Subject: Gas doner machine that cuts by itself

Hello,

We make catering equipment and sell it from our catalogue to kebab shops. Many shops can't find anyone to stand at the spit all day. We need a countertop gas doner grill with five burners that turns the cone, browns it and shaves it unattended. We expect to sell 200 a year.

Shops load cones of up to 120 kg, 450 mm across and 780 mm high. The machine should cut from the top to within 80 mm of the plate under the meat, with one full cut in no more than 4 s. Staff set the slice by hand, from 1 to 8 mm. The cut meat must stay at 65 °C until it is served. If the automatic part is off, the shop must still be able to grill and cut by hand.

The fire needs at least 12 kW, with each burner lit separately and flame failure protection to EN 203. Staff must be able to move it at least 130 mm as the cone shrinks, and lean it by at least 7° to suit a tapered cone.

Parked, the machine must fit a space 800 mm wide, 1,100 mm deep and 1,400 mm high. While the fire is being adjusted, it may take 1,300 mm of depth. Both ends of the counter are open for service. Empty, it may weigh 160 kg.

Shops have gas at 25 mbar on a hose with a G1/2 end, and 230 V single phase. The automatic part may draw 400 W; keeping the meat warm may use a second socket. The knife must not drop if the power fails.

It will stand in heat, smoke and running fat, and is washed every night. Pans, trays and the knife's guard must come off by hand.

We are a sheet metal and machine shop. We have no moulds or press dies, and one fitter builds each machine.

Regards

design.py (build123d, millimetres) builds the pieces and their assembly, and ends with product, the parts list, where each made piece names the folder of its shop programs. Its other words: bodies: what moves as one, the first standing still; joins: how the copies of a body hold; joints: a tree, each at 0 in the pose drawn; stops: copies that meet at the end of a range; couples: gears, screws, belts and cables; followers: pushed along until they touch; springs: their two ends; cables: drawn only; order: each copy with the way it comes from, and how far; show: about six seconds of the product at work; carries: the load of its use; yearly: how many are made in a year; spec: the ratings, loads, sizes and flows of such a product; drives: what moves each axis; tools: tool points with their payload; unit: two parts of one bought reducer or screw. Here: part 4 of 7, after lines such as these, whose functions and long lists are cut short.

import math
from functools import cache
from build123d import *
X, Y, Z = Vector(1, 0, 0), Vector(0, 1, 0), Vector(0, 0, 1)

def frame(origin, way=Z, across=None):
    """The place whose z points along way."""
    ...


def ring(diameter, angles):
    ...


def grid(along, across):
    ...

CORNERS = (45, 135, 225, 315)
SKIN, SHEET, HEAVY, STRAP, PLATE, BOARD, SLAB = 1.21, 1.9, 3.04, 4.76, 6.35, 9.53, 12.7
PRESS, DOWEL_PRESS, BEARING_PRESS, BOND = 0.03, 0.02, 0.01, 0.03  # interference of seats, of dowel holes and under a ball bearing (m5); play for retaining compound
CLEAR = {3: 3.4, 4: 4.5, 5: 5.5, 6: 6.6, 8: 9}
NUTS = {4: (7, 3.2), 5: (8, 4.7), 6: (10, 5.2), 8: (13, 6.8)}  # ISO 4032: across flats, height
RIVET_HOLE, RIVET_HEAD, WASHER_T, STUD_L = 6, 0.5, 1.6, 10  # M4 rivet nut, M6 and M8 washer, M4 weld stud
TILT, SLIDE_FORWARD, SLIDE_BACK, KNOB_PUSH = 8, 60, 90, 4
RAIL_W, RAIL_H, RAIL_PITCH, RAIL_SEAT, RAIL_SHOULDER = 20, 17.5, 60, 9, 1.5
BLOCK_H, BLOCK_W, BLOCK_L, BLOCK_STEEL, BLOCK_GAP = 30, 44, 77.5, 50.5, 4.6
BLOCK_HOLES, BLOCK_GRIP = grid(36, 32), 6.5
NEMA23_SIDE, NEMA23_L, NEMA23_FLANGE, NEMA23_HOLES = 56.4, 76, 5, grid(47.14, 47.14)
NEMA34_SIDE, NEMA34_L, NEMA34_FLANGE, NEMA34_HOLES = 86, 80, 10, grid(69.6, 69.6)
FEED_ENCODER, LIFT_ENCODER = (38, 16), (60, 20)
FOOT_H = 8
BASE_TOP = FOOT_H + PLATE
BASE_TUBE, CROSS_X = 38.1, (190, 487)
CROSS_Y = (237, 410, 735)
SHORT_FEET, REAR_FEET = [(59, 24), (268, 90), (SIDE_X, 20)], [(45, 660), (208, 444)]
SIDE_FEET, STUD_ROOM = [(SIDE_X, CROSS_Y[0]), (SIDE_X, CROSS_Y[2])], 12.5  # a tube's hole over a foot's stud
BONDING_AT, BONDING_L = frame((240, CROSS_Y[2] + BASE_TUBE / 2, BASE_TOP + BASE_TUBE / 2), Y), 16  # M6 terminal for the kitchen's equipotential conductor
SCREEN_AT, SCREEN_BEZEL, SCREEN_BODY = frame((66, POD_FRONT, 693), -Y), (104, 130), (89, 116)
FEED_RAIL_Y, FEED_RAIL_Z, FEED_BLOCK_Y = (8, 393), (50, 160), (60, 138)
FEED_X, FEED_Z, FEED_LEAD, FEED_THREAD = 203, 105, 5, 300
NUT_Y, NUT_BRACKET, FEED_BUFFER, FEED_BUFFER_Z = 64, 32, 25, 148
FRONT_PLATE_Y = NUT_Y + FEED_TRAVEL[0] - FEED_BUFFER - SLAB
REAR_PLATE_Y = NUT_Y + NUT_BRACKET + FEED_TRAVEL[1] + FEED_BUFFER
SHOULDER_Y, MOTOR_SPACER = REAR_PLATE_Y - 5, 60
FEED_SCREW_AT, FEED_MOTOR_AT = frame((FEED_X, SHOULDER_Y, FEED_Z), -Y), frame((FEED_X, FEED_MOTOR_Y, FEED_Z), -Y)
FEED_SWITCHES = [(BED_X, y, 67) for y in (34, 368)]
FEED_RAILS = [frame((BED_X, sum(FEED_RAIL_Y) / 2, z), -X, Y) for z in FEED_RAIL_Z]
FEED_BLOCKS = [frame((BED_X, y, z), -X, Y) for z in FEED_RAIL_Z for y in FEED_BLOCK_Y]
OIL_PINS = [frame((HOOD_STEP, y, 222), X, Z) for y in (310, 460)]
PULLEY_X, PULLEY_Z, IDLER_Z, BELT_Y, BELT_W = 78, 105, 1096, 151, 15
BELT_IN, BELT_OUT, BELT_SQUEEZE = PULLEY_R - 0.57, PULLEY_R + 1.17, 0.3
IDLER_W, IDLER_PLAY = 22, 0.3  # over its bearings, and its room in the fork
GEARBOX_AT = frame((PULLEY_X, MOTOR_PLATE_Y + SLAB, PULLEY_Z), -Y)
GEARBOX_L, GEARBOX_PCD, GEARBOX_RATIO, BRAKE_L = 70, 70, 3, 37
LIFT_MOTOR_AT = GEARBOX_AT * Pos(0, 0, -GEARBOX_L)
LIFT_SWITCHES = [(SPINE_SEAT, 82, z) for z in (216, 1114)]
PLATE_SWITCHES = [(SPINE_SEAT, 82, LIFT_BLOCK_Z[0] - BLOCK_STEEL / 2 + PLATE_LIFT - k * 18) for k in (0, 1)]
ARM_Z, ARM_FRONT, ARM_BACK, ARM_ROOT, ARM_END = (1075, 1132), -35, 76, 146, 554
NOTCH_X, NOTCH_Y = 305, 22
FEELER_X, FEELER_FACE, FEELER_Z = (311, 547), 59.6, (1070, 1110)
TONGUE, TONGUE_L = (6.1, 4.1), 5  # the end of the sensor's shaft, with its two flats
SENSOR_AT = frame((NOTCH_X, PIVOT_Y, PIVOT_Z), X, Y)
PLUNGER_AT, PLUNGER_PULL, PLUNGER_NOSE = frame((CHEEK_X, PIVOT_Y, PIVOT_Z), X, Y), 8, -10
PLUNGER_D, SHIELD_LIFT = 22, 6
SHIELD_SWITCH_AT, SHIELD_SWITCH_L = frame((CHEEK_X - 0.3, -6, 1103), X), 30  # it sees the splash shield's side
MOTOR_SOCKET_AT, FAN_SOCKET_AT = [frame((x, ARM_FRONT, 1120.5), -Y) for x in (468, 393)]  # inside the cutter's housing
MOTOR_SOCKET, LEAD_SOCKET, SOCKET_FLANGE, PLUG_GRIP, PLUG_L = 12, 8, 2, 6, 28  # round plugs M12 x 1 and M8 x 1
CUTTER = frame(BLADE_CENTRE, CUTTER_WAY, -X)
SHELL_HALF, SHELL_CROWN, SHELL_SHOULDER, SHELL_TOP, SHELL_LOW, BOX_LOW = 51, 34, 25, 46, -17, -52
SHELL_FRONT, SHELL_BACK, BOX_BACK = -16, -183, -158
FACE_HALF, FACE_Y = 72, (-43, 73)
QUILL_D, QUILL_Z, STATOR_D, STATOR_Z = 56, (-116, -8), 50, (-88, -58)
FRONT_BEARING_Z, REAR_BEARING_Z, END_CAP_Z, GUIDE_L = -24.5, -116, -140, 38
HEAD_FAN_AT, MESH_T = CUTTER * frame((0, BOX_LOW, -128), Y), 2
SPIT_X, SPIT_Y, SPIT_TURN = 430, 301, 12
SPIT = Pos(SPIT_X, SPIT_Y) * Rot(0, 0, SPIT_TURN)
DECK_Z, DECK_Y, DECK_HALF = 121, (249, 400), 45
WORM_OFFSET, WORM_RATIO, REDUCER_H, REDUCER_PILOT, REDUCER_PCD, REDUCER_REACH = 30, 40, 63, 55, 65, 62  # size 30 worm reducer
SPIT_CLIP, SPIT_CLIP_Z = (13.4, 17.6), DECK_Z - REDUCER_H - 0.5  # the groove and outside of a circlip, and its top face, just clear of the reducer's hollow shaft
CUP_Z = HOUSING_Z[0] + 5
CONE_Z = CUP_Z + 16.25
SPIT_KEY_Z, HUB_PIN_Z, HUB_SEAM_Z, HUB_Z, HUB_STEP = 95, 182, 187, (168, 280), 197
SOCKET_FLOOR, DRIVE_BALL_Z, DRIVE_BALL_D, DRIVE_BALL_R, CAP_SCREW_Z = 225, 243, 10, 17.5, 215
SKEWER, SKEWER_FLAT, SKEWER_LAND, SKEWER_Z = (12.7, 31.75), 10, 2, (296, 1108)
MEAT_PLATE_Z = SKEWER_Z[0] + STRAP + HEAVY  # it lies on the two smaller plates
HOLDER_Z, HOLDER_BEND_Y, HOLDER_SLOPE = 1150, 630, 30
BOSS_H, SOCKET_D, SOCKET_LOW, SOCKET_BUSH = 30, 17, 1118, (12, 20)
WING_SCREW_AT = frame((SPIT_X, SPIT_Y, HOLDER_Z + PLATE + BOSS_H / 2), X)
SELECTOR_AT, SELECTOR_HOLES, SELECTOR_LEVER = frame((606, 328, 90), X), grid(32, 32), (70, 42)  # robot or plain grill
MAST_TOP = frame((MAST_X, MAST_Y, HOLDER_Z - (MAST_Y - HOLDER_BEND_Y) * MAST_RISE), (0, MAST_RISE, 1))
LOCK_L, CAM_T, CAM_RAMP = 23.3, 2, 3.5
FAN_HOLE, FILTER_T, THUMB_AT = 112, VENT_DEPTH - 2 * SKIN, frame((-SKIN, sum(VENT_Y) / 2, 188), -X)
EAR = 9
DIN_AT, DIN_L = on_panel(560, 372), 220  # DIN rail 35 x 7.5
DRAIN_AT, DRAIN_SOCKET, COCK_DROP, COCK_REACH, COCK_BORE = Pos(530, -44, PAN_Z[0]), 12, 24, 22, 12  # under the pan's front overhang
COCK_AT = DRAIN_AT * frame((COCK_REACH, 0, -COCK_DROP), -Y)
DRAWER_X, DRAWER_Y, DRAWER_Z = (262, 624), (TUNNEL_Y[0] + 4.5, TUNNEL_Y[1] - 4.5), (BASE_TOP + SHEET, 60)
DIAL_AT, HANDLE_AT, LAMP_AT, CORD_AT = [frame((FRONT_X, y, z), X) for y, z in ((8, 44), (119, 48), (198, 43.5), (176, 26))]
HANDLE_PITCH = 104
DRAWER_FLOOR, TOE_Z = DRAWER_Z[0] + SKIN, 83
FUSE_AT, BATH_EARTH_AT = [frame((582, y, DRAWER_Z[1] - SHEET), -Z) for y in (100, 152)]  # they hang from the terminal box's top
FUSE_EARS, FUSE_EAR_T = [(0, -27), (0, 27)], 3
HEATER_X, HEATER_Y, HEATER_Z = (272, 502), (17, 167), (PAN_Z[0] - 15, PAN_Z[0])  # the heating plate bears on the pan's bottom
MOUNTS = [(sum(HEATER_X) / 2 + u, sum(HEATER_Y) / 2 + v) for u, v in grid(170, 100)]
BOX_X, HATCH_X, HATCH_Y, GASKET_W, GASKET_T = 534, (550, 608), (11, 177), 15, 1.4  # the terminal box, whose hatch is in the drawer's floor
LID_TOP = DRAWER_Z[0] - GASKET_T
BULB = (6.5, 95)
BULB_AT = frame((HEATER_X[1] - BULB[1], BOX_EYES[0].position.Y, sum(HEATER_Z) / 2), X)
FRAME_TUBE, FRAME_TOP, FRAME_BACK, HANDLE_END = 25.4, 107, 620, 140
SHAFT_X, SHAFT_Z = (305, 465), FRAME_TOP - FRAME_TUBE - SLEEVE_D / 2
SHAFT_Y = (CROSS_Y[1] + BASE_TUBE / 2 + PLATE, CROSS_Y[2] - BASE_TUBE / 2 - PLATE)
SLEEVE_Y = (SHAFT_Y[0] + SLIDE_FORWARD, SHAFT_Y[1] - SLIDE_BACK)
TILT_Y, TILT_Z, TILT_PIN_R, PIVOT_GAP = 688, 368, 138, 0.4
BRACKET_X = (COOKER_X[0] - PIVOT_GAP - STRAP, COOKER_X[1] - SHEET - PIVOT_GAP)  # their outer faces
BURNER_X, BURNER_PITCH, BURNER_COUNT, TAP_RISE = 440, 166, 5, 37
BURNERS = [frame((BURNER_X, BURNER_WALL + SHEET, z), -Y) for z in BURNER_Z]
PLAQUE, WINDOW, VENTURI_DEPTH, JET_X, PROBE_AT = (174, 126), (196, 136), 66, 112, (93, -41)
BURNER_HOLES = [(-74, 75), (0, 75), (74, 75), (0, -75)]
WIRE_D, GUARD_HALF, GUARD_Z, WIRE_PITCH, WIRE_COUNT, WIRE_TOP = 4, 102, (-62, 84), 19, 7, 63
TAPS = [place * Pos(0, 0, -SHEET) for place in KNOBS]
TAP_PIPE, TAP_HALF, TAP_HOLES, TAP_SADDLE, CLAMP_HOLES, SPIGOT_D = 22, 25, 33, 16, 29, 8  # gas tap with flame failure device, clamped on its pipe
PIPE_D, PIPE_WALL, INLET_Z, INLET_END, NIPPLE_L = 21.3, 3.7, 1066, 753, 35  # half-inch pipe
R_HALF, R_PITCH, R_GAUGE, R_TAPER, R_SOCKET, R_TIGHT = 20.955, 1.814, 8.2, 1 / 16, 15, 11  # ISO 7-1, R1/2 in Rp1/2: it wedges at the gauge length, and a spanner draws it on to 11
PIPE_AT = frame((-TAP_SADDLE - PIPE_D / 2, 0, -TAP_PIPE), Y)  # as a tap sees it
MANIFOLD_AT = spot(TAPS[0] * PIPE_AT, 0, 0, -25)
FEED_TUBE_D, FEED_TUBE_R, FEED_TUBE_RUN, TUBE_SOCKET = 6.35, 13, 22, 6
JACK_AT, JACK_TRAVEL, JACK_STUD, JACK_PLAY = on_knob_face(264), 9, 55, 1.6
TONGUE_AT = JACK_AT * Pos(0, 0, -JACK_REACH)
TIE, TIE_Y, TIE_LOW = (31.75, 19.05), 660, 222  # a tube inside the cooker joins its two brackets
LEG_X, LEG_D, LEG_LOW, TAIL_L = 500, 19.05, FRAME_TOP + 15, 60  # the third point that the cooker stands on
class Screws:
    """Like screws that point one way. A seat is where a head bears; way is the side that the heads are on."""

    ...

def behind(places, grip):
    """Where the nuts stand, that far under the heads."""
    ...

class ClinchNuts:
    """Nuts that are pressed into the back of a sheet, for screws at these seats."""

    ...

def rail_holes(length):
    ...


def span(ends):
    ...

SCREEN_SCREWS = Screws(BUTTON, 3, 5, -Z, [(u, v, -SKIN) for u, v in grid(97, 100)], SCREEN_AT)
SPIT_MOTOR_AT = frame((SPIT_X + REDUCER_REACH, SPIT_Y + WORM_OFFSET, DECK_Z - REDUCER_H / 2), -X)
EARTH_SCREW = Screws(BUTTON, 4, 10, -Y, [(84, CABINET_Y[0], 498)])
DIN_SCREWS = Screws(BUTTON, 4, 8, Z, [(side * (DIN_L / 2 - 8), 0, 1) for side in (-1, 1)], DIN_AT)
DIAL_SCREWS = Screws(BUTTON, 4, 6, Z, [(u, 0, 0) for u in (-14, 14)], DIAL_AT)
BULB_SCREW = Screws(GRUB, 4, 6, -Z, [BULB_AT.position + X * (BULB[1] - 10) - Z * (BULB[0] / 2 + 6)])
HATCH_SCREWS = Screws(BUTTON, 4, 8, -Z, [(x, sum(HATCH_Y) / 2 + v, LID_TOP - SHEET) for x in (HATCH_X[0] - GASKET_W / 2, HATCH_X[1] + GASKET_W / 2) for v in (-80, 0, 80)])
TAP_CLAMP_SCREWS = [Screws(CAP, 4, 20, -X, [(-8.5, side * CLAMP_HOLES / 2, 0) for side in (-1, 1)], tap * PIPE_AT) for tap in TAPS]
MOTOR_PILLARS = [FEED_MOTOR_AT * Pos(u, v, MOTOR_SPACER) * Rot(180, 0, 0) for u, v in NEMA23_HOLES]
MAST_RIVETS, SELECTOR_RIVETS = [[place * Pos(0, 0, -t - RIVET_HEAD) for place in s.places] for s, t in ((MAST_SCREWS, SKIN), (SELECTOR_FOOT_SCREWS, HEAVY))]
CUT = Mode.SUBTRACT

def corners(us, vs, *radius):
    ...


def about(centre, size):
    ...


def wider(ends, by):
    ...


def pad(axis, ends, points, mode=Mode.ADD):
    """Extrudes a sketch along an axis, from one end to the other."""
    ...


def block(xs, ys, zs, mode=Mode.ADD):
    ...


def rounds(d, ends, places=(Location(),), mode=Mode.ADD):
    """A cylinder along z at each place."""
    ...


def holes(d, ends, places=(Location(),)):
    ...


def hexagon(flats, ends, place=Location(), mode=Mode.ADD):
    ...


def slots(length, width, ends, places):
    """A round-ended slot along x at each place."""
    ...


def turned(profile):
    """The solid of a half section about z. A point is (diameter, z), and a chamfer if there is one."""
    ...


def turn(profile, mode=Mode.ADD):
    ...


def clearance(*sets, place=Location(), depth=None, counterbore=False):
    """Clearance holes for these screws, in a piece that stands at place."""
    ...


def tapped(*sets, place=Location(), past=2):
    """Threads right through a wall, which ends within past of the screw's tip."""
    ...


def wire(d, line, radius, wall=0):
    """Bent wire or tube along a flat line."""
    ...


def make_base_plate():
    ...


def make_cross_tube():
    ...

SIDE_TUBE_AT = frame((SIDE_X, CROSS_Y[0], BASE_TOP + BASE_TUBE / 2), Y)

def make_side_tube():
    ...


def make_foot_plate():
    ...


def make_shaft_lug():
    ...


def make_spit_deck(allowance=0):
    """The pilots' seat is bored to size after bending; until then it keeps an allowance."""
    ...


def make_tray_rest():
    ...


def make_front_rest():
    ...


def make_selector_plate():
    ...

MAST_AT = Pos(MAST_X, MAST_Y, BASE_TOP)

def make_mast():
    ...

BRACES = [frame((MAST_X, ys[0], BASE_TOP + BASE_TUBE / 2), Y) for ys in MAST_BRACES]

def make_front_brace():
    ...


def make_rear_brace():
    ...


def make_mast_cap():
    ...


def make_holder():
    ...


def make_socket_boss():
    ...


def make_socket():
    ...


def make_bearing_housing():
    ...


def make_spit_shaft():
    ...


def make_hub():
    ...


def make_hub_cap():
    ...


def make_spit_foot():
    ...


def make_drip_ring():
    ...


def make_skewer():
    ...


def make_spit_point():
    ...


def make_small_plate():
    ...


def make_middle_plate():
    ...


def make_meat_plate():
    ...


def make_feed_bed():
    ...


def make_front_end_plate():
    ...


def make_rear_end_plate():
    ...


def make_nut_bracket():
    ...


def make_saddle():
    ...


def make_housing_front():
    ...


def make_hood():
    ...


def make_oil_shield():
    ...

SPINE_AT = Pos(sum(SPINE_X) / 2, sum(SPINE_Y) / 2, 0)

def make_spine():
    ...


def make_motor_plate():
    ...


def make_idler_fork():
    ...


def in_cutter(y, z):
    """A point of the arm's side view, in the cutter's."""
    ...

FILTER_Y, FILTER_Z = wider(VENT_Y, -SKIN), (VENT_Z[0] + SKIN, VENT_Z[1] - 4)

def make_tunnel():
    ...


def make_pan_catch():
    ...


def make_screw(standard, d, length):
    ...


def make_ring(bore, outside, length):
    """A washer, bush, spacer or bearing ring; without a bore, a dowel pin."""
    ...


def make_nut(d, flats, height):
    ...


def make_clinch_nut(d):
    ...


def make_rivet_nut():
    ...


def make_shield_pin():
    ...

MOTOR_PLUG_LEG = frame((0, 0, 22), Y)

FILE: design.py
def make_motor_plug():
    with BuildPart() as plug:
        turn([(MOTOR_SOCKET, 0), (14.5, 0), (14.5, 13), (13, 13), (13, PLUG_L + 1, 1), (0, PLUG_L + 1), (0, PLUG_GRIP), (MOTOR_SOCKET, PLUG_GRIP)])
        rounds(11, (0, PLUG_L), [MOTOR_PLUG_LEG])
    return plug.part


def make_drain_socket():
    with BuildPart() as socket:  # Rp1/2
        turn([(R_HALF, 0), (26.4, 0), (26.4, -DRAIN_SOCKET), (R_HALF, -DRAIN_SOCKET, 0.5)])
    return socket.part


COCK_OUTLET, COCK_END = frame((0, 0, -COCK_DROP), X), 62


def make_drain_cock():
    top, stem = R_TIGHT - DRAIN_SOCKET, DRAIN_AT.inverse() * COCK_AT
    with BuildPart() as body:  # its nozzle takes a hose to the bucket; the taper of its thread is left off
        rounds(R_HALF, (-COCK_DROP, top))
        rounds(23, (-11.5, COCK_REACH + 14), [COCK_OUTLET])
        rounds(16, (0, COCK_END), [COCK_OUTLET])
        rounds(22, (-11, 11), [stem])
        holes(COCK_BORE, (-COCK_DROP, top))
        holes(COCK_BORE, (-COCK_BORE / 2, COCK_END), [COCK_OUTLET])
        holes(19.05, (-8.05, 8.05), [stem])
        holes(6.05, (0, 12), [stem])
    return body.part


def make_drain_lever():
    with BuildPart() as lever:  # with its stem and plug, shut while it points up
        rounds(19, (-8, 8))
        holes(COCK_BORE, (-10, 10), [frame((0, 0, 0), Y)])
        rounds(6, (7, 13))
        pad("z", (12.5, 17), corners(about(0, 11), (-5.5, 22), 4))
    return lever.part


def make_head_seal():
    with BuildPart() as seal:  # squeezed in between the arm, the face and the quill's guide
        pad("x", about(0, 2 * (SHELL_HALF - SHEET)), [(FACE_Y[0], SHELL_FRONT), (-30, SHELL_FRONT), (-30, -40), in_cutter(NOTCH_Y - 7, ARM_Z[1]), in_cutter(NOTCH_Y, ARM_Z[1])])
    return seal.part


def make_fan_mesh():
    with BuildPart() as mesh:
        pad("z", (0, MESH_T), corners(about(0, 40), about(0, 40), 3))
        holes(CLEAR[3], (0, MESH_T), grid(32, 32))
    return mesh.part


def make_lid_gasket():
    zs = (LID_TOP, DRAWER_Z[0])
    with BuildPart() as gasket:  # 2 thick, squeezed to 1.4 under the screws that pierce it
        block(wider(HATCH_X, GASKET_W), wider(HATCH_Y, GASKET_W), zs)
        block(HATCH_X, HATCH_Y, zs, CUT)
        holes(4, (-SHEET - GASKET_T, 0), HATCH_SCREWS.places)
    return gasket.part


def make_o_ring():
    with BuildPart() as seal:  # 10 x 1.5
        Torus(5.75, 0.75)
    return seal.part


def make_drag_plunger():
    with BuildPart() as plunger:  # its pin is pressed in by 2.5 of 3, and drawn as one with the body
        turn([(0, 0), (4, 0, 0.4), (4, 0.5), (10, 0.5, 1), (10, 22.5, 1), (0, 22.5)])
        hexagon(3, (19.5, 22.5), mode=CUT)
    return plunger.part


@cache
def make_ball(d):
    with BuildPart() as ball:
        Sphere(d / 2)
    return ball.part


@cache
def make_seal(bore, outside):
    with BuildPart() as seal:  # 7 wide, the lip's spring side at z = 0
        turn([(outside, 0), (outside, 7, 0.4), (bore + 1.5, 7), (bore, 2), (bore + 1, 1), (bore + 4, 1), (bore + 4, 5), (outside - 3, 5), (outside - 3, 0)])
    return seal.part


def make_circlip(groove, outside):
    with BuildPart() as clip:  # DIN 471
        turn([(groove, 0), (outside, 0), (outside, 1), (groove, 1)])
        block(about(0, 1.2), (0, outside), (0, 1), CUT)
    return clip.part


def make_key():
    with BuildPart() as key:  # DIN 6885 A
        with BuildSketch():
            SlotOverall(25, 5)
        extrude(amount=5)
    return key.part


@cache
def make_foot(top):
    with BuildPart() as foot:
        turn([(0, 0), (32, 0), (32, 2), (18, 5), (10, 5), (10, top), (0, top)])
    return foot.part


@cache
def make_buffer(d, height, thread, stud=0):
    """Rubber on a steel plate, which has a stud or a tapped hole."""
    with BuildPart() as buffer:
        turn([(0, 0), (d, 0), (d, height, 1), (0, height)])
        rounds(thread, (-stud, 0) if stud else (0, 6), mode=Mode.ADD if stud else CUT)
    return buffer.part


@cache
def make_standoff(d, flats, length, stud, depth):
    with BuildPart() as standoff:
        hexagon(flats, (0, length))
        rounds(d, (-stud, 0))
        holes(d, (length - depth, length))
    return standoff.part


def make_gland():
    with BuildPart() as gland:
        turn([(8, -8), (16, -8), (16, 0), (15.2, 0), (15.2, 5.5), (21.3, 5.5), (21.3, 19), (15.2, 25), (8, 25)])
        hexagon(19, (0, 3.5))
        holes(8, (0, 3.5))
    return gland.part


@cache
def make_eye(d, wall):
    with BuildPart() as grommet:
        turn([(d - 3, -wall - 1.5, 0.5), (d + 4, -wall - 1.5), (d + 4, -wall), (d, -wall), (d, 0), (d + 4, 0), (d + 4, 1.5), (d - 3, 1.5, 0.5)])
    return grommet.part


def make_grommet():
    with BuildPart() as grommet:
        turn([(7, -5), (14, -5), (14, -SHEET), (12, -SHEET), (12, 0), (16, 0), (16, 2), (10, 12), (7, 12)])
    return grommet.part


# ---------------------------------------------------------------- Bought drive parts
def rail_section(play):
    side, waist = RAIL_W / 2 + play, 7.3 + play
    half = [(side, 0), (side, 7.9), (waist, 10.1), (waist, 11.9), (side, 14), (side, RAIL_H - 0.9 + play), (side - 0.9, RAIL_H + play)]
    return half + [(-u, v) for u, v in half[::-1]]


@cache
def make_rail(length):
    with BuildPart() as rail:
        pad("x", about(0, length), rail_section(0))
        seats = [(u, 0) for u in rail_holes(length)]
        holes(6, (0, RAIL_H), seats)
        holes(9.5, (RAIL_SEAT, RAIL_H), seats)
    return rail.part


@cache
def make_rail_block():
    with BuildPart() as carriage:
        block(about(0, BLOCK_STEEL), about(0, BLOCK_W), (BLOCK_GAP, BLOCK_H))
        block(about(0, BLOCK_L), about(0, BLOCK_W - 1.4), (BLOCK_GAP, BLOCK_H - 1.3))  # end caps with wipers
        pad("x", about(0, BLOCK_L), rail_section(0.05), CUT)
        holes(5, (BLOCK_H - 6, BLOCK_H), BLOCK_HOLES)
    return carriage.part


def make_ball_screw():
    end = FEED_THREAD
    with BuildPart() as screw:
        turn([(0, -51), (10, -51, 0.5), (10, -36), (12, -36), (12, 0), (16, 0), (16, end), (10, end), (10, end + 8), (9.6, end + 8), (9.6, end + 9.1), (10, end + 9.1), (10, end + 11, 0.4), (0, end + 11)])
    return screw.part


def make_ball_nut():
    with BuildPart() as nut:
        turn([(16, -40), (28, -40, 0.5), (28, 0), (48, 0), (48, 10), (16, 10)])
        block(about(0, 40), about(0, 48), (-40, 10), Mode.INTERSECT)
        holes(5.5, (0, 10), ring(38, (*CORNERS, 90, 270)))
    return nut.part


SUPPORT_SEAT = SHOULDER_Y - REAR_PLATE_Y - SLAB


def make_screw_support():
    back = SUPPORT_SEAT - 10
    with BuildPart() as support:  # FK12
        turn([(19.2, -0.7), (35.98, -0.7, 0.5), (35.98, SUPPORT_SEAT), (54, SUPPORT_SEAT), (54, back), (19.2, back), (19.2, -22.1), (28, -22.1), (28, -5.9), (19.2, -5.9)])
        block(about(0, 44), about(0, 44), (back, 0), Mode.INTERSECT)
        holes(4.5, (back, SUPPORT_SEAT), ring(44, CORNERS))
    return support.part


def make_support_bearings():
    with BuildPart() as rings:  # two 7001 bearings, their collars and the lock nut
        turn([(12, 0), (19, 0), (19, -6), (27.9, -6), (27.9, -22), (19, -22), (19, -28), (12, -28)])
        hexagon(19, (-36, -28))
        holes(12, (-36, -28))
    return rings.part


def make_coupling():
    with BuildPart() as coupling:
        turn([(8, 0), (25, 0, 0.5), (25, 13), (24, 13), (24, 17), (25, 17), (25, 30, 0.5), (10, 30), (10, 16), (8, 16)])
    return coupling.part


def stepper(side, length, flange, bolts, bolt_hole, pilot, shaft):
    half, notch = side / 2, abs(bolts[0][0]) - bolt_hole
    pad("z", (-flange, 0), corners((-half, half), (-half, half), 4))
    for size in ((side, 2 * notch), (2 * notch, side)):
        pad("z", (-length, -flange), corners(*[about(0, s) for s in size], 2))
    rounds(pilot, (0, 1.6))
    holes(bolt_hole, (-flange, 0), bolts)
    holes(shaft + 0.1, (-length + 3, 1.6))
    holes(0.6 * side + 0.2, (-length + 15.9, -flange - 5.9))


def rotor(side, length, flange, shaft, reach):
    rounds(shaft, (-length + 4, reach))
    rounds(0.6 * side, (-length + 16, -flange - 6))

def make_stepper():
    with BuildPart() as motor:
        stepper(NEMA23_SIDE, NEMA23_L, NEMA23_FLANGE, NEMA23_HOLES, 5.1, 38.1, 8)
    return motor.part


def make_stepper_rotor():
    with BuildPart() as shaft:
        rotor(NEMA23_SIDE, NEMA23_L, NEMA23_FLANGE, 8, 21)
        block((3.5, 5), (-4, 4), (6, 21), CUT)
    return shaft.part


def make_feed_motor():
    with BuildPart() as motor:
        stepper(NEMA23_SIDE, NEMA23_L, NEMA23_FLANGE, NEMA23_HOLES, 5.1, 38.1, 8)
    return motor.part


def make_feed_rotor():
    with BuildPart() as shaft:
        rotor(NEMA23_SIDE, NEMA23_L, NEMA23_FLANGE, 8, 21)
    return shaft.part


def make_lift_motor():
    with BuildPart() as motor:
        stepper(NEMA34_SIDE, NEMA34_L, NEMA34_FLANGE, NEMA34_HOLES, 6.5, 73, 14)
    return motor.part


def make_lift_rotor():
    with BuildPart() as shaft:
        rotor(NEMA34_SIDE, NEMA34_L, NEMA34_FLANGE, 14, 32)
        block((7 - 3, 7), about(0, 5), (7, 32), CUT)
    return shaft.part


def make_lift_brake():
    with BuildPart() as brake:
        turn([(0, 0), (76, 0), (76, -6), (66, -6), (66, -12), (76, -12), (76, -BRAKE_L, 1.5), (0, -BRAKE_L)])
    return brake.part


@cache
def make_encoder(d, length):
    with BuildPart() as encoder:  # on the back of its motor
        turn([(0, 0), (d, 0), (d, -length, 1.5), (0, -length)])
    return encoder.part


def make_gearbox():
    with BuildPart() as case:
        turn([(0, 3), (60, 3, 0.5), (60, 0), (80, 0, 1), (80, -45), (0, -45)])
        pad("z", (-GEARBOX_L, -45), corners(about(0, NEMA34_SIDE), about(0, NEMA34_SIDE), 4))
        turn([(0, 3), (20, 3), (20, -19.9), (58, -19.9), (58, -40), (28.1, -40), (28.1, -67.1), (20, -67.1), (20, -68), (73.02, -68), (73.02, -GEARBOX_L), (0, -GEARBOX_L)], CUT)
        holes(6, (-15, 0), ring(GEARBOX_PCD, CORNERS))
        holes(6, (-GEARBOX_L, -GEARBOX_L + 13), NEMA34_HOLES)
    return case.part


def make_gearbox_output():
    with BuildPart() as carrier:
        turn([(0, 40), (16, 40, 0.5), (16, 13.7), (19.9, 13.7), (19.9, -20), (57, -20), (57, -30), (0, -30)])
        block((0, 10), about(0, 5), (16, 36))  # its key
    return carrier.part


def make_gearbox_input():
    with BuildPart() as sun:
        turn([(0, -30.1), (28, -30.1), (28, -67), (14, -67), (14, -37), (0, -37)])
        block((7 - 3, 7), about(0, 5), (-62, -38))
    return sun.part


def pulley(bore):
    turn([(bore, -10), (42, -10), (42, -8.5), (2 * BELT_IN, -8.5), (2 * BELT_IN, 8.5), (42, 8.5), (42, 10), (bore, 10)])


def make_drive_pulley():
    with BuildPart() as wheel:  # the teeth are left off
        pulley(16)
        turn([(16, 10), (28, 10), (28, 18, 0.5), (16, 18)])
        block((0, 10.3), about(0, 5), (-10, 18), CUT)
        holes(5, (0, 14), [frame((0, 0, 14), Y)])
    return wheel.part


def make_idler():
    with BuildPart() as wheel:
        pulley(22)
    return wheel.part


def make_belt():
    centres = IDLER_Z - PULLEY_Z
    with BuildPart() as belt:  # an open length whose ends meet in the clamp; drawn closed and without teeth
        with BuildSketch():
            SlotCenterToCenter(centres, 2 * BELT_OUT)
            SlotCenterToCenter(centres, 2 * BELT_IN, mode=CUT)
        extrude(amount=BELT_W / 2, both=True)
    return belt.part


WORM_AT = frame((0, WORM_OFFSET, -REDUCER_H / 2), -X)


def make_reducer():
    with BuildPart() as case:
        pad("z", (-REDUCER_H, 0), corners((-40, 40), (-40, 57), 10))
        rounds(REDUCER_PILOT, (0, 2))
        rounds(44, (-REDUCER_REACH, 0), [WORM_AT])
        pad("x", (REDUCER_REACH - 9, REDUCER_REACH), corners(about(WORM_OFFSET, NEMA23_SIDE), about(-REDUCER_H / 2, NEMA23_SIDE), 4))
        holes(25.1, (-REDUCER_H, 2))
        holes(48, about(-REDUCER_H / 2, 18.2))
        holes(16.1, (9.9 - REDUCER_REACH, 30.1), [WORM_AT])
        holes(14.1, (-REDUCER_REACH, 0), [WORM_AT])
        holes(38.12, (-REDUCER_REACH, -REDUCER_REACH + 2), [WORM_AT])
        holes(5, (-REDUCER_REACH, -REDUCER_REACH + 9), [WORM_AT * Pos(*p) for p in NEMA23_HOLES])
        holes(6, (-13, 0), ring(REDUCER_PCD, CORNERS))
    return case.part


def make_worm():
    with BuildPart() as worm:
        turn([(0, 30), (16, 30), (16, 10 - REDUCER_REACH), (14, 10 - REDUCER_REACH), (14, 3 - REDUCER_REACH), (8, 3 - REDUCER_REACH), (8, 21 - REDUCER_REACH), (0, 21 - REDUCER_REACH)])
        block((3.5, 5), (-3, 3), (7 - REDUCER_REACH, 21 - REDUCER_REACH))
    return worm.part


def make_worm_wheel():
    low, high = about(-REDUCER_H / 2, 18)
    with BuildPart() as wheel:
        turn([(14, -REDUCER_H), (25, -REDUCER_H), (25, low), (43.6, low), (43.6, high), (25, high), (25, 0), (14, 0, 0.5)])
        block((0, 9.3), about(0, 5), (-REDUCER_H, 0), CUT)
    return wheel.part


def make_bearing_cup():
    with BuildPart() as cup:  # 30205
        turn([(41, 0), (52, 0, 0.7), (52, 13), (47.4, 13)])
    return cup.part


def make_bearing_cone():
    with BuildPart() as cone:  # 30205, with its rollers
        turn([(25, 1.25), (41.6, 1.25), (47.4, 13), (40, 16.25), (25, 16.25, 0.7)])
    return cone.part


def make_blade_stator():
    with BuildPart() as stator:  # iron, with end turns and Hall board at one end
        turn([(33, 0), (46, 0, 1), (46, 4), (STATOR_D - 0.04, 4), (STATOR_D - 0.04, span(STATOR_Z)), (30, span(STATOR_Z)), (30, 4), (33, 4)])
    return stator.part


@cache
def make_switch():
    with BuildPart() as switch:  # set by its thread to 0.8 from the carriage
        turn([(0, 3.8), (6.8, 3.8), (6.8, 1), (8, 1), (8, -27), (5, -27), (5, -31), (0, -31)])
    return switch.part


def make_shield_switch():
    with BuildPart() as switch:  # threaded up to its face, with a socket for its lead's plug behind
        turn([(0, 0), (8, 0, 0.3), (8, -SHIELD_SWITCH_L), (7, -SHIELD_SWITCH_L), (7, -SHIELD_SWITCH_L - 2), (LEAD_SOCKET, -SHIELD_SWITCH_L - 2),
              (LEAD_SOCKET, -SHIELD_SWITCH_L - 2 - PLUG_GRIP, 0.5), (0, -SHIELD_SWITCH_L - 2 - PLUG_GRIP)])
    return switch.part


@cache
def make_fan(side, depth, pitch, thread):
    with BuildPart() as fan:
        pad("z", (0, depth), corners(about(0, side), about(0, side), side / 15))
        holes(0.95 * side, (0, depth))
        rounds(0.4 * side, (0, depth))
        with PolarLocations(0, 4):
            Box(0.49 * side, side / 30, depth / 8, align=(Align.MIN, Align.CENTER, Align.MIN))
        add([Rot(0, 0, a) * Pos(0.32 * side, 0, 0.56 * depth) * Rot(35, 0, 0) * Solid.make_box(0.27 * side, depth, 1).moved(Pos(-0.14 * side, -depth / 2, -0.5)) for a in range(0, 360, 72)])
        holes(thread, (0, depth), grid(pitch, pitch))
    return fan.part


# ---------------------------------------------------------------- Bought controls and fittings
SCREEN_GLASS = (65, 83)


def make_screen():
    with BuildPart() as screen:
        pad("z", (0, 7), corners(*[about(0, s) for s in SCREEN_BEZEL], 3))
        chamfer(screen.edges().group_by(Axis.Z)[-1], 2)
        block(*[about(0, s) for s in SCREEN_BODY], (-44, 0))
        block(*[about(0, s) for s in SCREEN_GLASS], (5.5, 7), CUT)
        holes(3, (0, 5), [SCREEN_AT.inverse() * p * Pos(0, 0, -SKIN) * Rot(180, 0, 0) for p in SCREEN_SCREWS.places])
    return screen.part


def make_screen_glass():
    with BuildPart() as glass:
        block(*[about(0, s) for s in SCREEN_GLASS], (5.5, 6.6))
    return glass.part


def make_keypad():
    with BuildPart() as keypad:
        with BuildSketch():
            with BuildLine():
                Polyline((-35, 37), (-28, -46), (28, -46), (35, 37))
                ThreePointArc((35, 37), (0, 49), (-35, 37))
            make_face()
            fillet(vertices(), 4)
        extrude(amount=1)
        key = turned([(0, 1), (15, 1), (13, 1.8), (0, 1.8)])
        keys = [(side * u, v) for u, v in ((17, 22), (15, -1), (12, -27)) for side in (-1, 1)]
        add([Pos(*p) * key for p in keys])
        rounds(3, (1, 1.3), [(u - 9.5, v + 4) for u, v in keys])  # the lamps' windows
    return keypad.part


def make_stop_plate():
    with BuildPart() as plate:
        pad("z", (0, 1), corners(about(0, 41), about(0, 51), 4))
        holes(22.3, (0, 1))
    return plate.part


def make_stop_collar():
    with BuildPart() as collar:
        turn([(0, -12), (22, -12), (22, 1), (29.5, 1), (29.5, 8, 1), (16.1, 8), (16.1, -3), (0, -3)])
    return collar.part


def make_stop_head():
    with BuildPart() as head:
        turn([(0, 2), (16, 2), (16, 13), (26, 13), (26, 15), (40, 18), (40, 25), (28, 28), (0, 29)])
        fillet([e for e in head.edges().filter_by(GeomType.CIRCLE) if e.radius == 20], 2.5)
    return head.part


def make_stop_contacts():
    with BuildPart() as contacts:
        pad("z", (-47, -SKIN), corners(about(0, 30), about(0, 40), 3))
        holes(22, (-13, 0))
    return contacts.part


@cache
def make_panel_unit(bezel, rise):
    """A push button or signal lamp for a 22 hole."""
    with BuildPart() as unit:
        turn([(0, -40), (20, -40), (20, -14), (22, -14), (22, 0), (bezel, 0), (bezel, rise / 2), (bezel - 6, rise, 1.5), (0, rise)])
    return unit.part


def make_angle_sensor():
    with BuildPart() as sensor:
        with BuildSketch():
            SlotOverall(38, 22, rotation=90)
        extrude(amount=2.5)
        rounds(20, (-20, 0))
        rounds(LEAD_SOCKET, (-21 - PLUG_GRIP, -20))
        holes(6.05, (-12.1, 2.5))
        holes(10.1, (-12.1, -7.9))
        holes(CLEAR[3], (0, 2.5), [(0, -15), (0, 15)])
    return sensor.part


def make_sensor_shaft():
    shoulder = FEELER_X[0] - NOTCH_X - 0.1
    with BuildPart() as shaft:  # with its magnet
        turn([(0, -12), (10, -12), (10, -8), (6, -8), (6, 2.6), (9, 2.6), (9, shoulder), (0, shoulder)])
        block(*[about(0, s) for s in TONGUE], (shoulder, shoulder + TONGUE_L))
    return shaft.part


def make_plunger_body():
    with BuildPart() as body:
        turn([(6.05, PLUNGER_NOSE), (12, PLUNGER_NOSE), (12, 0), (PLUNGER_D, 0), (PLUNGER_D, 30, 1), (6.05, 30), (6.05, 12 + PLUNGER_PULL), (10.1, 12 + PLUNGER_PULL),
              (10.1, 8), (6.05, 8)])
    return body.part


def make_plunger_pin():
    tip = PLUNGER_NOSE - PLUNGER_PULL
    with BuildPart() as pin:  # the feeler turns on its straight shank, and the body's nose keeps it on the sensor's shaft
        turn([(0, tip), (6, tip, 0.6), (6, 8), (10, 8), (10, 12), (6, 12), (6, 30.2), (13, 30.2), (13, 40), (0, 40)])
        with Locations((0, 0, 48)):
            Sphere(12.5)
    return pin.part


WING_SCREW_L = 16


def make_wing_screw():
    with BuildPart() as screw:
        turn([(0, -WING_SCREW_L), (6, -WING_SCREW_L, 0.6), (6, 0), (12, 0), (10, 10), (0, 10)])
        pad("x", about(0, 3), [(-5, 2), (5, 2), (23, 10, 4), (23, 24, 4), (-23, 24, 4), (-23, 10, 4)])
    return screw.part


def make_selector():
    with BuildPart() as switch:
        pad("z", (-HEAVY - 30, -HEAVY), corners(about(0, 43), about(0, 43), 4))
        holes(6.05, (-HEAVY - 10, 0))
        holes(4, (-HEAVY - 6, 0), SELECTOR_HOLES)
    return switch.part


def make_selector_spindle():
    with BuildPart() as shaft:
        spindle(6, (-HEAVY - 10, 11))
    return shaft.part


def make_selector_lever():
    tip = Vector(*SELECTOR_LEVER)
    with BuildPart() as lever:
        turn([(0, 3), (16, 3), (16, 13, 1), (0, 13)])
        rounds(6, (0, tip.length), [frame((0, 0, 8.5), tip, Z)])
        with Locations(tip + Z * 8.5):
            Sphere(12.5)
        holes(6, (3, 11))
        block((1.5, 3), about(0, 6), (3, 11))
    return lever.part


def make_hinge_pin():
    with BuildPart() as half:
        turn([(0, -30), (6, -29), (12, -22), (12, 0), (7, 0), (7, 20, 1), (0, 20)])
        block((0, 18), (-8, -5), (-22, 0))
    return half.part


def make_hinge_socket():
    with BuildPart() as half:
        turn([(7.1, 0), (12, 0), (12, 22), (6, 29), (0, 30), (0, 21), (7.1, 21)])
        block((-23, 0), (-8, -5), (0, 22))
    return half.part


def make_lock_barrel():
    with BuildPart() as barrel:
        turn([(13.1, 0.2 - LOCK_L), (19, 0.2 - LOCK_L), (19, 0), (23, 0), (23, 2.5, 1), (15.1, 2.5), (15.1, 0), (13.1, 0)])
    return barrel.part


def make_lock_plug():
    with BuildPart() as plug:
        turn([(0, -LOCK_L), (13, -LOCK_L), (13, 0), (15, 0), (15, 2.5), (0, 2.5)])
        block(about(0, 6), about(0, 6), (0.1 - LOCK_L - CAM_T, -LOCK_L))
        block(about(0, 2), about(0, 8), (-8, 2.5), CUT)
        holes(4, (-LOCK_L - CAM_T, 6 - LOCK_L))
    return plug.part


def make_lock_cam():
    zs = (-LOCK_L - CAM_T, -LOCK_L)
    face = [(-13, -LOCK_L - CAM_RAMP), (-3, -LOCK_L), (3, -LOCK_L), (13, -LOCK_L - CAM_RAMP)]
    with BuildPart() as cam:  # the ramps at its tip ride up the cabinet's flange, and draw the door onto its seal
        pad("z", zs, [(-9, -8, 5), (26, -8), (26, 8), (-9, 8, 5)])
        pad("x", (26, 45), face + [(y, z - CAM_T) for y, z in face[::-1]])
        block(about(0, 6.05), about(0, 6.05), zs, CUT)
    return cam.part


def make_filter():
    with BuildPart() as mat:  # 15 thick, squeezed to 11.6; it fills the vent cover from side to side
        block((-FILTER_T, 0), FILTER_Y, FILTER_Z)
    return mat.part


def make_unit(length, height, depth):
    """A supply or driver in its case, with an ear at each end and a row of terminals below."""
    with BuildPart() as unit:
        block(about(0, length), (10 - height / 2, height / 2), (0, depth))
        block(about(0, length - 10), about(0, height), (0, 14))
        block(about(0, length + 2 * EAR), about(0, 20), (0, 2))
        holes(CLEAR[4], (0, 2), [(side * (length + EAR) / 2, 0) for side in (-1, 1)])
    return unit.part


def make_din_rail():
    half = [(12.5, 1), (12.5, 7.5), (17.5, 7.5), (17.5, 6.5), (13.5, 6.5), (13.5, 0)]
    with BuildPart() as rail:  # EN 60715, 35 x 7.5
        pad("x", about(0, DIN_L), half + [(-u, v) for u, v in half[::-1]])
        clearance(DIN_SCREWS, place=DIN_AT)
    return rail.part


@cache
def make_din_device(width, height, depth):
    """A breaker, contactor or row of terminals, which clips on the rail."""
    with BuildPart() as device:
        block(about(0, width), about(0, height), (3, 0.7 * depth))
        block(about(0, width), about(0, height / 2), (3, depth))
        block(about(0, width), about(0, 35), (6.5, 7.5), CUT)
        block(about(0, width), about(0, 33.6), (3, 6.5), CUT)
    return device.part


def make_plug():
    with BuildPart() as plug:  # CEE 7/7
        turn([(0, 0), (10, 0), (14, 18), (32, 26), (36, 26), (36, 44, 1), (0, 44)])
        rounds(4.8, (44, 63), [(-9.5, 0), (9.5, 0)])
    return plug.part


def make_drawer_handle():
    inner, outer = HANDLE_PITCH / 2 - 9, HANDLE_PITCH / 2 + 12
    with BuildPart() as handle:
        pad("y", about(0, 22), [(-outer, 0), (-inner, 0), (-inner + 2, 28, 5), (inner - 2, 28, 5), (inner, 0), (outer, 0), (outer - 6, 42, 10), (6 - outer, 42, 10)])
        chamfer([e for e in handle.edges() if abs(e.center().Y) > 10.9 and e.center().Z > 0.1], 2)
        holes(6, (0, 12), [(side * HANDLE_PITCH / 2, 0) for side in (-1, 1)])
    return handle.part


def make_thermostat():
    with BuildPart() as thermostat:
        block(about(0, 38), about(0, 26), (-SHEET - 34, -SHEET))
        holes(6.05, (-SHEET - 10, 0))
        holes(4, (-SHEET - 6, 0), [DIAL_AT.inverse() * p for p in DIAL_SCREWS.places])
    return thermostat.part


def spindle(d, ends):
    rounds(d, ends)
    block((d / 2 - 1.5, d), about(0, d), (3, ends[1]), CUT)


def make_thermostat_spindle():
    with BuildPart() as shaft:
        spindle(6, (-SHEET - 10, 16))
    return shaft.part


@cache
@cache
def make_knob(d, skirt, top, bore, depth, gap=3, recess=0):
    """A round skirt with an index and a bar to grip, on a spindle with a flat. It stands off its panel by the gap, and is hollow over the screws there."""
    hub = gap + recess
    with BuildPart() as knob:
        turn([(0, gap), (d, gap), (d, skirt, 1.5), (0, skirt + 1)])
        grip = 0.4 * d
        pad("x", about(0, 0.2 * d), [(-grip, skirt - 1), (grip, skirt - 1), (grip - 4, top, 3), (4 - grip, top, 3)])
        holes(0.05 * d, (skirt - 0.5, skirt + 1), [(0, 0.44 * d)])
        holes(0.72 * d, (0, hub))
        holes(bore, (hub, depth))
        block((bore / 2 - 1.5, bore / 2), about(0, bore), (hub, depth))
    return knob.part


def make_fuse_block():
    with BuildPart() as terminals:
        block(about(0, 24), about(0, 40), (0, 20))
        pad("z", (0, FUSE_EAR_T), corners(about(0, 14), about(0, 66), 4))
        holes(CLEAR[4], (0, FUSE_EAR_T), FUSE_EARS)
    return terminals.part


def make_heater():
    with BuildPart() as heater:  # a tubular element cast into a plate, with a pocket for the thermostat's bulb
        pad("z", HEATER_Z, corners(HEATER_X, HEATER_Y, 8))
        chamfer(heater.edges().group_by(Axis.Z)[-1], 2.5)
        holes(BULB[0] + 0.05, (0, BULB[1]), [BULB_AT])
        holes(4, (HEATER_Z[0], HEATER_Z[0] + 8), MOUNTS)
        tapped(BULB_SCREW, past=1)
    return heater.part


MOUNT_H = HEATER_Z[0] - DRAWER_FLOOR


def make_heater_mount():
    with BuildPart() as mount:  # 35 high and squeezed by 1.5: four press the plate on the pan with 60 N
        rounds(20, (0, MOUNT_H))
        rounds(4, (MOUNT_H, MOUNT_H + 6))
        holes(4, (0, 6))
    return mount.part


# ---------------------------------------------------------------- Bought gas parts
VENTURI_AT = frame((0, TAP_RISE, -VENTURI_DEPTH), X)


def make_burner():
    with BuildPart() as burner:
        pad("z", (-3, 0), corners(about(0, 222), about(0, 160), 5))
        pad("z", (-54, 0), corners(about(0, PLAQUE[0] + 2), about(0, PLAQUE[1] + 2), 1))
        rounds(26, (-70, JET_X), [VENTURI_AT])
        block(*[about(0, s) for s in PLAQUE], (-10, 0), CUT)
        block(*[about(0, s - 4) for s in PLAQUE], (-51, 0), CUT)
        holes(23, (-68, JET_X - 5), [VENTURI_AT])
        block((-66, -40), about(TAP_RISE, 10), (-VENTURI_DEPTH, -50), CUT)
        holes(8, (0, JET_X), [VENTURI_AT])
        holes(12, (-14, 14), [VENTURI_AT * frame((0, 0, JET_X - 14), X)])  # primary air
        rounds(9, (-5, 0), BURNER_HOLES)
        holes(4, (-5, 0), BURNER_HOLES)
        holes(6.1, (-3, 0), [PROBE_AT])
    return burner.part


def make_plaque():
    columns, rows, pitch = 21, 17, 8
    with BuildPart() as plaque:
        centres = [Pos((i - (columns - 1) / 2 + (k % 2 - 0.5) / 2) * pitch, (k - (rows - 1) / 2) * pitch * 0.87) for i in range(columns) for k in range(rows)]
        port = Wire.make_polygon(ring(3.6, range(0, 360, 60)))
        add(Pos(0, 0, -10) * Solid.extrude(Face(Wire.make_rect(*PLAQUE), [c * port for c in centres]), Z * 11), clean=False)
    return plaque.part


def make_thermocouple():
    with BuildPart() as probe:  # its tip lies in the flame, 2 above the ports and 19 in from the plaque's edge
        turn([(0, -22), (4, -22), (4, -10), (6, -10), (6, 0), (8, 0), (8, 1.5), (0, 1.5)])
        wire(3, [(0, 0, 0), (0, 0, 4.5), (-25, 0, 4.5)], 2.5)
    return probe.part


def make_jet():
    with BuildPart() as jet:
        turn([(1.2, JET_X - 6), (8, JET_X - 6, 0.8), (8, JET_X), (10, JET_X), (10, JET_X + 20), (4, JET_X + 20), (4, JET_X - 4), (1.2, JET_X - 4)])
        hexagon(13, (JET_X, JET_X + 8))
        holes(4, (JET_X, JET_X + 8))
        holes(FEED_TUBE_D + 0.05, (JET_X + 20 - TUBE_SOCKET, JET_X + 20))
    return jet.part


def make_union_nut():
    with BuildPart() as nut:  # with its olive
        hexagon(13, (-8, 5))
        holes(10, (-8, 0))
        holes(FEED_TUBE_D, (0, 5))
    return nut.part


TAP_PORT, TAP_INLET = [frame((0, 0, -TAP_PIPE), way) for way in (X, -X)]
PLUG_Z, SEAL_D, SEAL_T, SEAL_SQUEEZE = (-31, -8), 13, 2, 0.4
SEAL_SEAT = TAP_SADDLE - SEAL_T + SEAL_SQUEEZE
CLAMP_THREADS = [TAP_INLET * Pos(0, side * CLAMP_HOLES / 2) for side in (-1, 1)]


def make_tap():
    floor = PLUG_Z[0] - KNOB_PUSH - 0.05
    with BuildPart() as tap:  # its return spring and magnet valve are left out
        turn([(0, 0), (24, 0), (24, -40), (16, -40), (16, -62), (0, -62)])
        pad("z", (-5, 0), corners(about(0, TAP_HOLES + 9), about(0, 12), 4))
        rounds(10, (0, TAP_HALF), [TAP_PORT])
        rounds(14, (0, 16), [TAP_PORT])
        block((-24, -8), about(0, 18), about(-TAP_PIPE, CLAMP_HOLES + 9))  # the saddle
        holes(PIPE_D, about(0, 18), [PIPE_AT])
        holes(SEAL_D + 2, (SEAL_SEAT, 24), [TAP_INLET])  # with room for the seal to bulge
        rounds(SPIGOT_D - 0.1, (SEAL_SEAT, TAP_SADDLE + 3), [TAP_INLET])
        holes(4, (13, 24), CLAMP_THREADS)
        turn([(0, 0), (8.05, 0), (8.05, PLUG_Z[1] + 0.05), (14.05, PLUG_Z[1] + 0.05), (14.05, floor), (0, floor)], CUT)
        holes(4, about(0, 2 * TAP_HALF), [TAP_PORT])
        holes(FEED_TUBE_D + 0.05, (TAP_HALF - TUBE_SOCKET, TAP_HALF), [TAP_PORT])
        holes(4, (-5, 0), [(side * TAP_HOLES / 2, 0) for side in (-1, 1)])
    return tap.part


def make_tap_seal():
    with BuildPart() as seal:  # the clamp squeezes it by a fifth between the saddle and the pipe
        rounds(SEAL_D, (SEAL_SEAT, 20), [TAP_INLET])
        holes(SPIGOT_D - 0.1, (SEAL_SEAT, 20), [TAP_INLET])
        holes(PIPE_D, about(0, 18), [PIPE_AT * Pos(-SEAL_SQUEEZE, 0)])
    return seal.part


def make_tap_clamp():
    with BuildPart() as clamp:
        rounds(PIPE_D + 5, about(0, 14))
        block((-8.5, -2.5), about(0, CLAMP_HOLES + 9), about(0, 14))
        block((-2.5, PIPE_D), about(0, 2 * PIPE_D), about(0, 14), CUT)
        holes(PIPE_D, about(0, 14))
        clearance(TAP_CLAMP_SCREWS[0], place=TAPS[0] * PIPE_AT)
    return clamp.part


def make_tap_plug():
    with BuildPart() as plug:
        spindle(8, (-8, 22))
        rounds(14, PLUG_Z)
        slots(4 + KNOB_PUSH, 4, (-8, 8), [frame((0, 0, KNOB_PUSH / 2 - TAP_PIPE), Y, Z)])
    return plug.part


R_TIP = R_HALF - R_GAUGE * R_TAPER
R_LENGTH = (PIPE_D - R_TIP) / R_TAPER


def make_inlet_nipple():
    bore = PIPE_D - 2 * PIPE_WALL
    with BuildPart() as nipple:  # taper thread R1/2
        turn([(bore, 0), (R_TIP, 0), (PIPE_D, R_LENGTH), (PIPE_D, NIPPLE_L), (bore, NIPPLE_L)])
    return nipple.part


ELBOW_PORTS = [Pos(0, 0, -14), frame((0, -34, 20), Y)]


def make_gas_elbow():
    with BuildPart() as elbow:  # Rp1/2 at both ends
        wire(26, [ELBOW_PORTS[0].position, (0, 0, 20), ELBOW_PORTS[1].position], 14, wall=5.5)
        holes(R_HALF, (0, R_SOCKET), ELBOW_PORTS)
    return elbow.part


def make_star_knob():
    with BuildPart() as knob:
        pad("z", (26, 38), [(*p, 5) for p in ring(54, range(30, 390, 60))])
        chamfer(knob.edges().group_by(Axis.Z)[-1], 2)
        turn([(0, JACK_TRAVEL - JACK_STUD), (8, JACK_TRAVEL - JACK_STUD, 0.8), (8, JACK_TRAVEL), (16, JACK_TRAVEL), (18, 22), (36, 26), (0, 26)])
    return knob.part


# ---------------------------------------------------------------- Assembly
def screws(piece):
    return [place * make_screw(s.standard, s.d, s.length) for s in Screws.sets if s.piece == piece for place in s.places]


def clinch_nuts(d):
    return [place * make_clinch_nut(d) for s in ClinchNuts.sets if s.d == d for place in s.places]


def copies(part, places):
    return [place * part for place in places]


def up(z):
    return Pos(0, 0, z)


REDUCER_AT = Pos(SPIT_X, SPIT_Y, DECK_Z)
PULLEY_AT, IDLER_AT = [frame((PULLEY_X, BELT_Y, z), -Y) for z in (PULLEY_Z, IDLER_Z)]
FLOATING_AT = FEED_SCREW_AT * up(FEED_THREAD)
FRAME_Z = FRAME_TOP - FRAME_TUBE / 2
SLEEVES = [frame((x, SLEEVE_Y[0], SHAFT_Z), Y) for x in SHAFT_X]
GUARDS = [place * up(SHEET + WIRE_D / 2) for place in BURNERS]
VENTURIS = [place * VENTURI_AT for place in BURNERS]
NIPPLE_AT = frame((MANIFOLD_AT.X, INLET_END, INLET_Z), -Y, -X)
ELBOW_AT = frame(NIPPLE_AT.position - Y * (R_TIGHT + ELBOW_PORTS[0].position.Z), Y, -X)
BREAKER_AT, CONTACTOR_AT, TERMINALS_AT = [DIN_AT * Pos(u, 0) for u in (-78, -35, 40)]
EARTHS = [*behind(EARTH_SCREW.places, SKIN), BATH_EARTH_AT, frame((SKIN, 660, 470), X)]  # cabinet, bath and door
FUSE_STUDS = [FUSE_AT * Pos(*p) for p in FUSE_EARS]
MOTOR_PLUG_AT = MOTOR_SOCKET_AT * up(SOCKET_FLANGE + 1)
LEAD_PLUGS = [FAN_SOCKET_AT * up(SOCKET_FLANGE + 1), *behind([SENSOR_AT], 21), *behind([SHIELD_SWITCH_AT], SHIELD_SWITCH_L + 2)]
PLUGS = [frame((x, y, 63), -Z) for x, y in ((130, 738), (626, 328))]
PIVOTS = [frame((x, TILT_Y, TILT_Z), X) for x in (BRACKET_X[0] + STRAP, BRACKET_X[1])]
JACK_NUTS = [TONGUE_AT * up(z + k * NUTS[8][1]) for z in (0, -STRAP - JACK_PLAY - 2 * NUTS[8][1]) for k in (0, 1)]

if __name__ == "__main__":
    assembly = Compound(children=[
        make_base_plate(),  # Base plate
        *copies(make_cross_tube(), [frame((CROSS_X[0], y, BASE_TOP + BASE_TUBE / 2), X) for y in CROSS_Y]),  # Cross tube
        SIDE_TUBE_AT * make_side_tube(),  # Side tube
        *copies(make_foot_plate(), [Pos(x, y, FOOT_H) for x, y in SIDE_FEET]),  # Foot plate
        *copies(make_shaft_lug(), [frame((x, y, SHAFT_Z), Y, -X) for y in (SHAFT_Y[0] - PLATE, SHAFT_Y[1]) for x in SHAFT_X]),  # Shaft lug
        make_spit_deck(),  # Spit deck
        make_tray_rest(),  # Tray rest
        make_front_rest(),  # Front rest
        make_tunnel(),  # Drawer tunnel
        make_pan_catch(),  # Pan catch
        MAST_AT * make_mast(),  # Mast
        BRACES[0] * make_front_brace(),  # Front brace
        BRACES[1] * make_rear_brace(),  # Rear brace
        MAST_TOP * make_mast_cap(),  # Mast cap

        *copies(make_foot(14), [Pos(*p) for p in SHORT_FEET]),  # Short foot
        *copies(make_foot(35), [Pos(*p) for p in (*REAR_FEET, *SIDE_FEET, (LEG_X, TIE_Y, FRAME_TOP))]),  # Long foot
        *copies(make_rivet_nut(), MAST_RIVETS + SELECTOR_RIVETS),  # Rivet nut
        BONDING_AT * make_ring(0, 6, BONDING_L),  # Bonding stud
        *copies(make_ring(6.4, 12, WASHER_T), [BONDING_AT * up(k * WASHER_T) for k in (0, 1)]),  # Washer M6
        BONDING_AT * up(2 * WASHER_T) * make_nut(6, *NUTS[6]),  # Nut M6
        make_holder(),  # Spit holder
        Pos(SPIT_X, SPIT_Y, HOLDER_Z + PLATE) * make_socket_boss(),  # Socket boss
        Pos(SPIT_X, SPIT_Y, SOCKET_LOW) * make_socket(),  # Spit socket
        Pos(SPIT_X, SPIT_Y, SOCKET_LOW) * make_ring(10.1, SOCKET_BUSH[0] + PRESS, SOCKET_BUSH[1]),  # Socket bush
        WING_SCREW_AT * up(SOCKET_D / 2 + WING_SCREW_L) * make_wing_screw(),  # Wing screw

        REDUCER_AT * make_reducer(),  # Worm reducer
        REDUCER_AT * WORM_AT * make_worm(),  # Worm
        SPIT * up(DECK_Z) * make_worm_wheel(),  # Worm wheel
        SPIT_MOTOR_AT * make_stepper(),  # Stepper motor
        SPIT_MOTOR_AT * make_stepper_rotor(),  # Stepper rotor
        make_selector_plate(),  # Selector plate
        SELECTOR_AT * make_selector(),  # Selector
        SELECTOR_AT * make_selector_spindle(),  # Selector spindle
        SELECTOR_AT * make_selector_lever(),  # Selector lever
        Pos(SPIT_X, SPIT_Y) * make_bearing_housing(),  # Bearing housing
        SPIT * up(CUP_Z) * make_bearing_cup(),  # Spit bearing cup
        SPIT * up(CUP_Z) * make_bearing_cone(),  # Spit bearing cone
        SPIT * up(CONE_Z + 0.5) * make_seal(30, 52),  # Spit seal
        SPIT * make_spit_shaft(),  # Spit shaft
        SPIT * frame((4, 0, SPIT_KEY_Z), X, Z) * make_key(),  # Spit key
        SPIT * up(SPIT_CLIP_Z - 1.05) * make_circlip(*SPIT_CLIP),  # Spit circlip
        SPIT * make_hub(),  # Hub
        SPIT * frame((0, -25, HUB_PIN_Z), Y) * make_ring(0, 6, 50),  # Hub pin
        SPIT * make_hub_cap(),  # Hub cap
        *copies(make_ball(DRIVE_BALL_D), [SPIT * Pos(side * DRIVE_BALL_R, 0, DRIVE_BALL_Z) for side in (-1, 1)]),  # Drive ball
        SPIT * up(SOCKET_FLOOR - 1) * make_ball(8),  # Centre ball
        SPIT * make_spit_foot(),  # Spit foot
        SPIT * make_drip_ring(),  # Drip ring
        SPIT * make_skewer(),  # Skewer
        SPIT * up(SKEWER_Z[1]) * make_spit_point(),  # Spit point
        SPIT * up(SKEWER_Z[0]) * make_small_plate(),  # Small plate
        SPIT * up(SKEWER_Z[0] + STRAP) * make_middle_plate(),  # Middle plate
        SPIT * up(MEAT_PLATE_Z) * make_meat_plate(),  # Meat plate

        make_feed_bed(),  # Feed bed
        make_front_end_plate(),  # Front end plate
        make_rear_end_plate(),  # Rear end plate
        *copies(make_rail(span(FEED_RAIL_Y)), FEED_RAILS),  # Feed rail
        *copies(make_rail_block(), FEED_BLOCKS),  # Feed block
        FEED_SCREW_AT * make_ball_screw(),  # Ball screw
        frame((FEED_X, NUT_Y, FEED_Z), -Y) * make_ball_nut(),  # Ball nut
        FEED_SCREW_AT * make_screw_support(),  # Screw support
        FEED_SCREW_AT * make_support_bearings(),  # Support bearings
        *copies(make_ring(10, 15.1, 8), [FLOATING_AT, CUTTER * up(REAR_BEARING_Z)]),  # Bearing 6000 inner
        *copies(make_ring(15.6, 26, 8), [FLOATING_AT, CUTTER * up(REAR_BEARING_Z)]),  # Bearing 6000 outer
        *copies(make_circlip(9.6, 13.4), [FLOATING_AT * up(8.05), CUTTER * up(REAR_BEARING_Z - 1)]),  # Circlip
        FEED_MOTOR_AT * up(8) * make_coupling(),  # Coupling
        *copies(make_standoff(5, 8, MOTOR_SPACER, 8, 10), MOTOR_PILLARS),  # Motor spacer
        FEED_MOTOR_AT * make_feed_motor(),  # Feed motor
        FEED_MOTOR_AT * make_feed_rotor(),  # Feed rotor
        FEED_MOTOR_AT * up(-NEMA23_L) * make_encoder(*FEED_ENCODER),  # Feed encoder
        *copies(make_buffer(20, FEED_BUFFER, 6, 10), [frame((FEED_X, y, FEED_BUFFER_Z), way) for y, way in ((FRONT_PLATE_Y + SLAB, Y), (REAR_PLATE_Y, -Y))]),  # Feed buffer
        *copies(make_switch(), [frame(p, -X) for p in FEED_SWITCHES] + [frame(p, X) for p in LIFT_SWITCHES]),  # Limit switch
        *copies(make_switch(), [frame(p, X) for p in PLATE_SWITCHES]),  # Plate switch
        make_nut_bracket(),  # Nut bracket
        make_saddle(),  # Saddle
        make_housing_front(),  # Housing front
        make_hood(),  # Hood
        *copies(make_shield_pin(), OIL_PINS),  # Shield pin
        make_oil_shield(),  # Oil shield

        make_motor_plate(),  # Motor plate
        GEARBOX_AT * make_gearbox(),  # Lift gearbox
        GEARBOX_AT * make_gearbox_output(),  # Gearbox output
        GEARBOX_AT * make_gearbox_input(),  # Gearbox input
        LIFT_MOTOR_AT * make_lift_motor(),  # Lift motor
        LIFT_MOTOR_AT * make_lift_rotor(),  # Lift rotor
        LIFT_MOTOR_AT * up(-NEMA34_L) * make_lift_brake(),  # Lift brake
        LIFT_MOTOR_AT * up(-NEMA34_L - BRAKE_L) * make_encoder(*LIFT_ENCODER),  # Lift encoder
        PULLEY_AT * make_drive_pulley(),  # Drive pulley
        IDLER_AT * make_idler(),  # Idler
        IDLER_AT * up(-IDLER_W / 2) * make_ring(8, 21.9, IDLER_W),  # Idler bearings
        IDLER_AT * up(-16) * make_ring(0, 8, 32),  # Idler axle
        make_idler_fork(),  # Idler fork
        frame((PULLEY_X, BELT_Y, (PULLEY_Z + IDLER_Z) / 2), -Y, Z) * make_belt(),  # Belt
        SPINE_AT * make_spine(),  # Spine
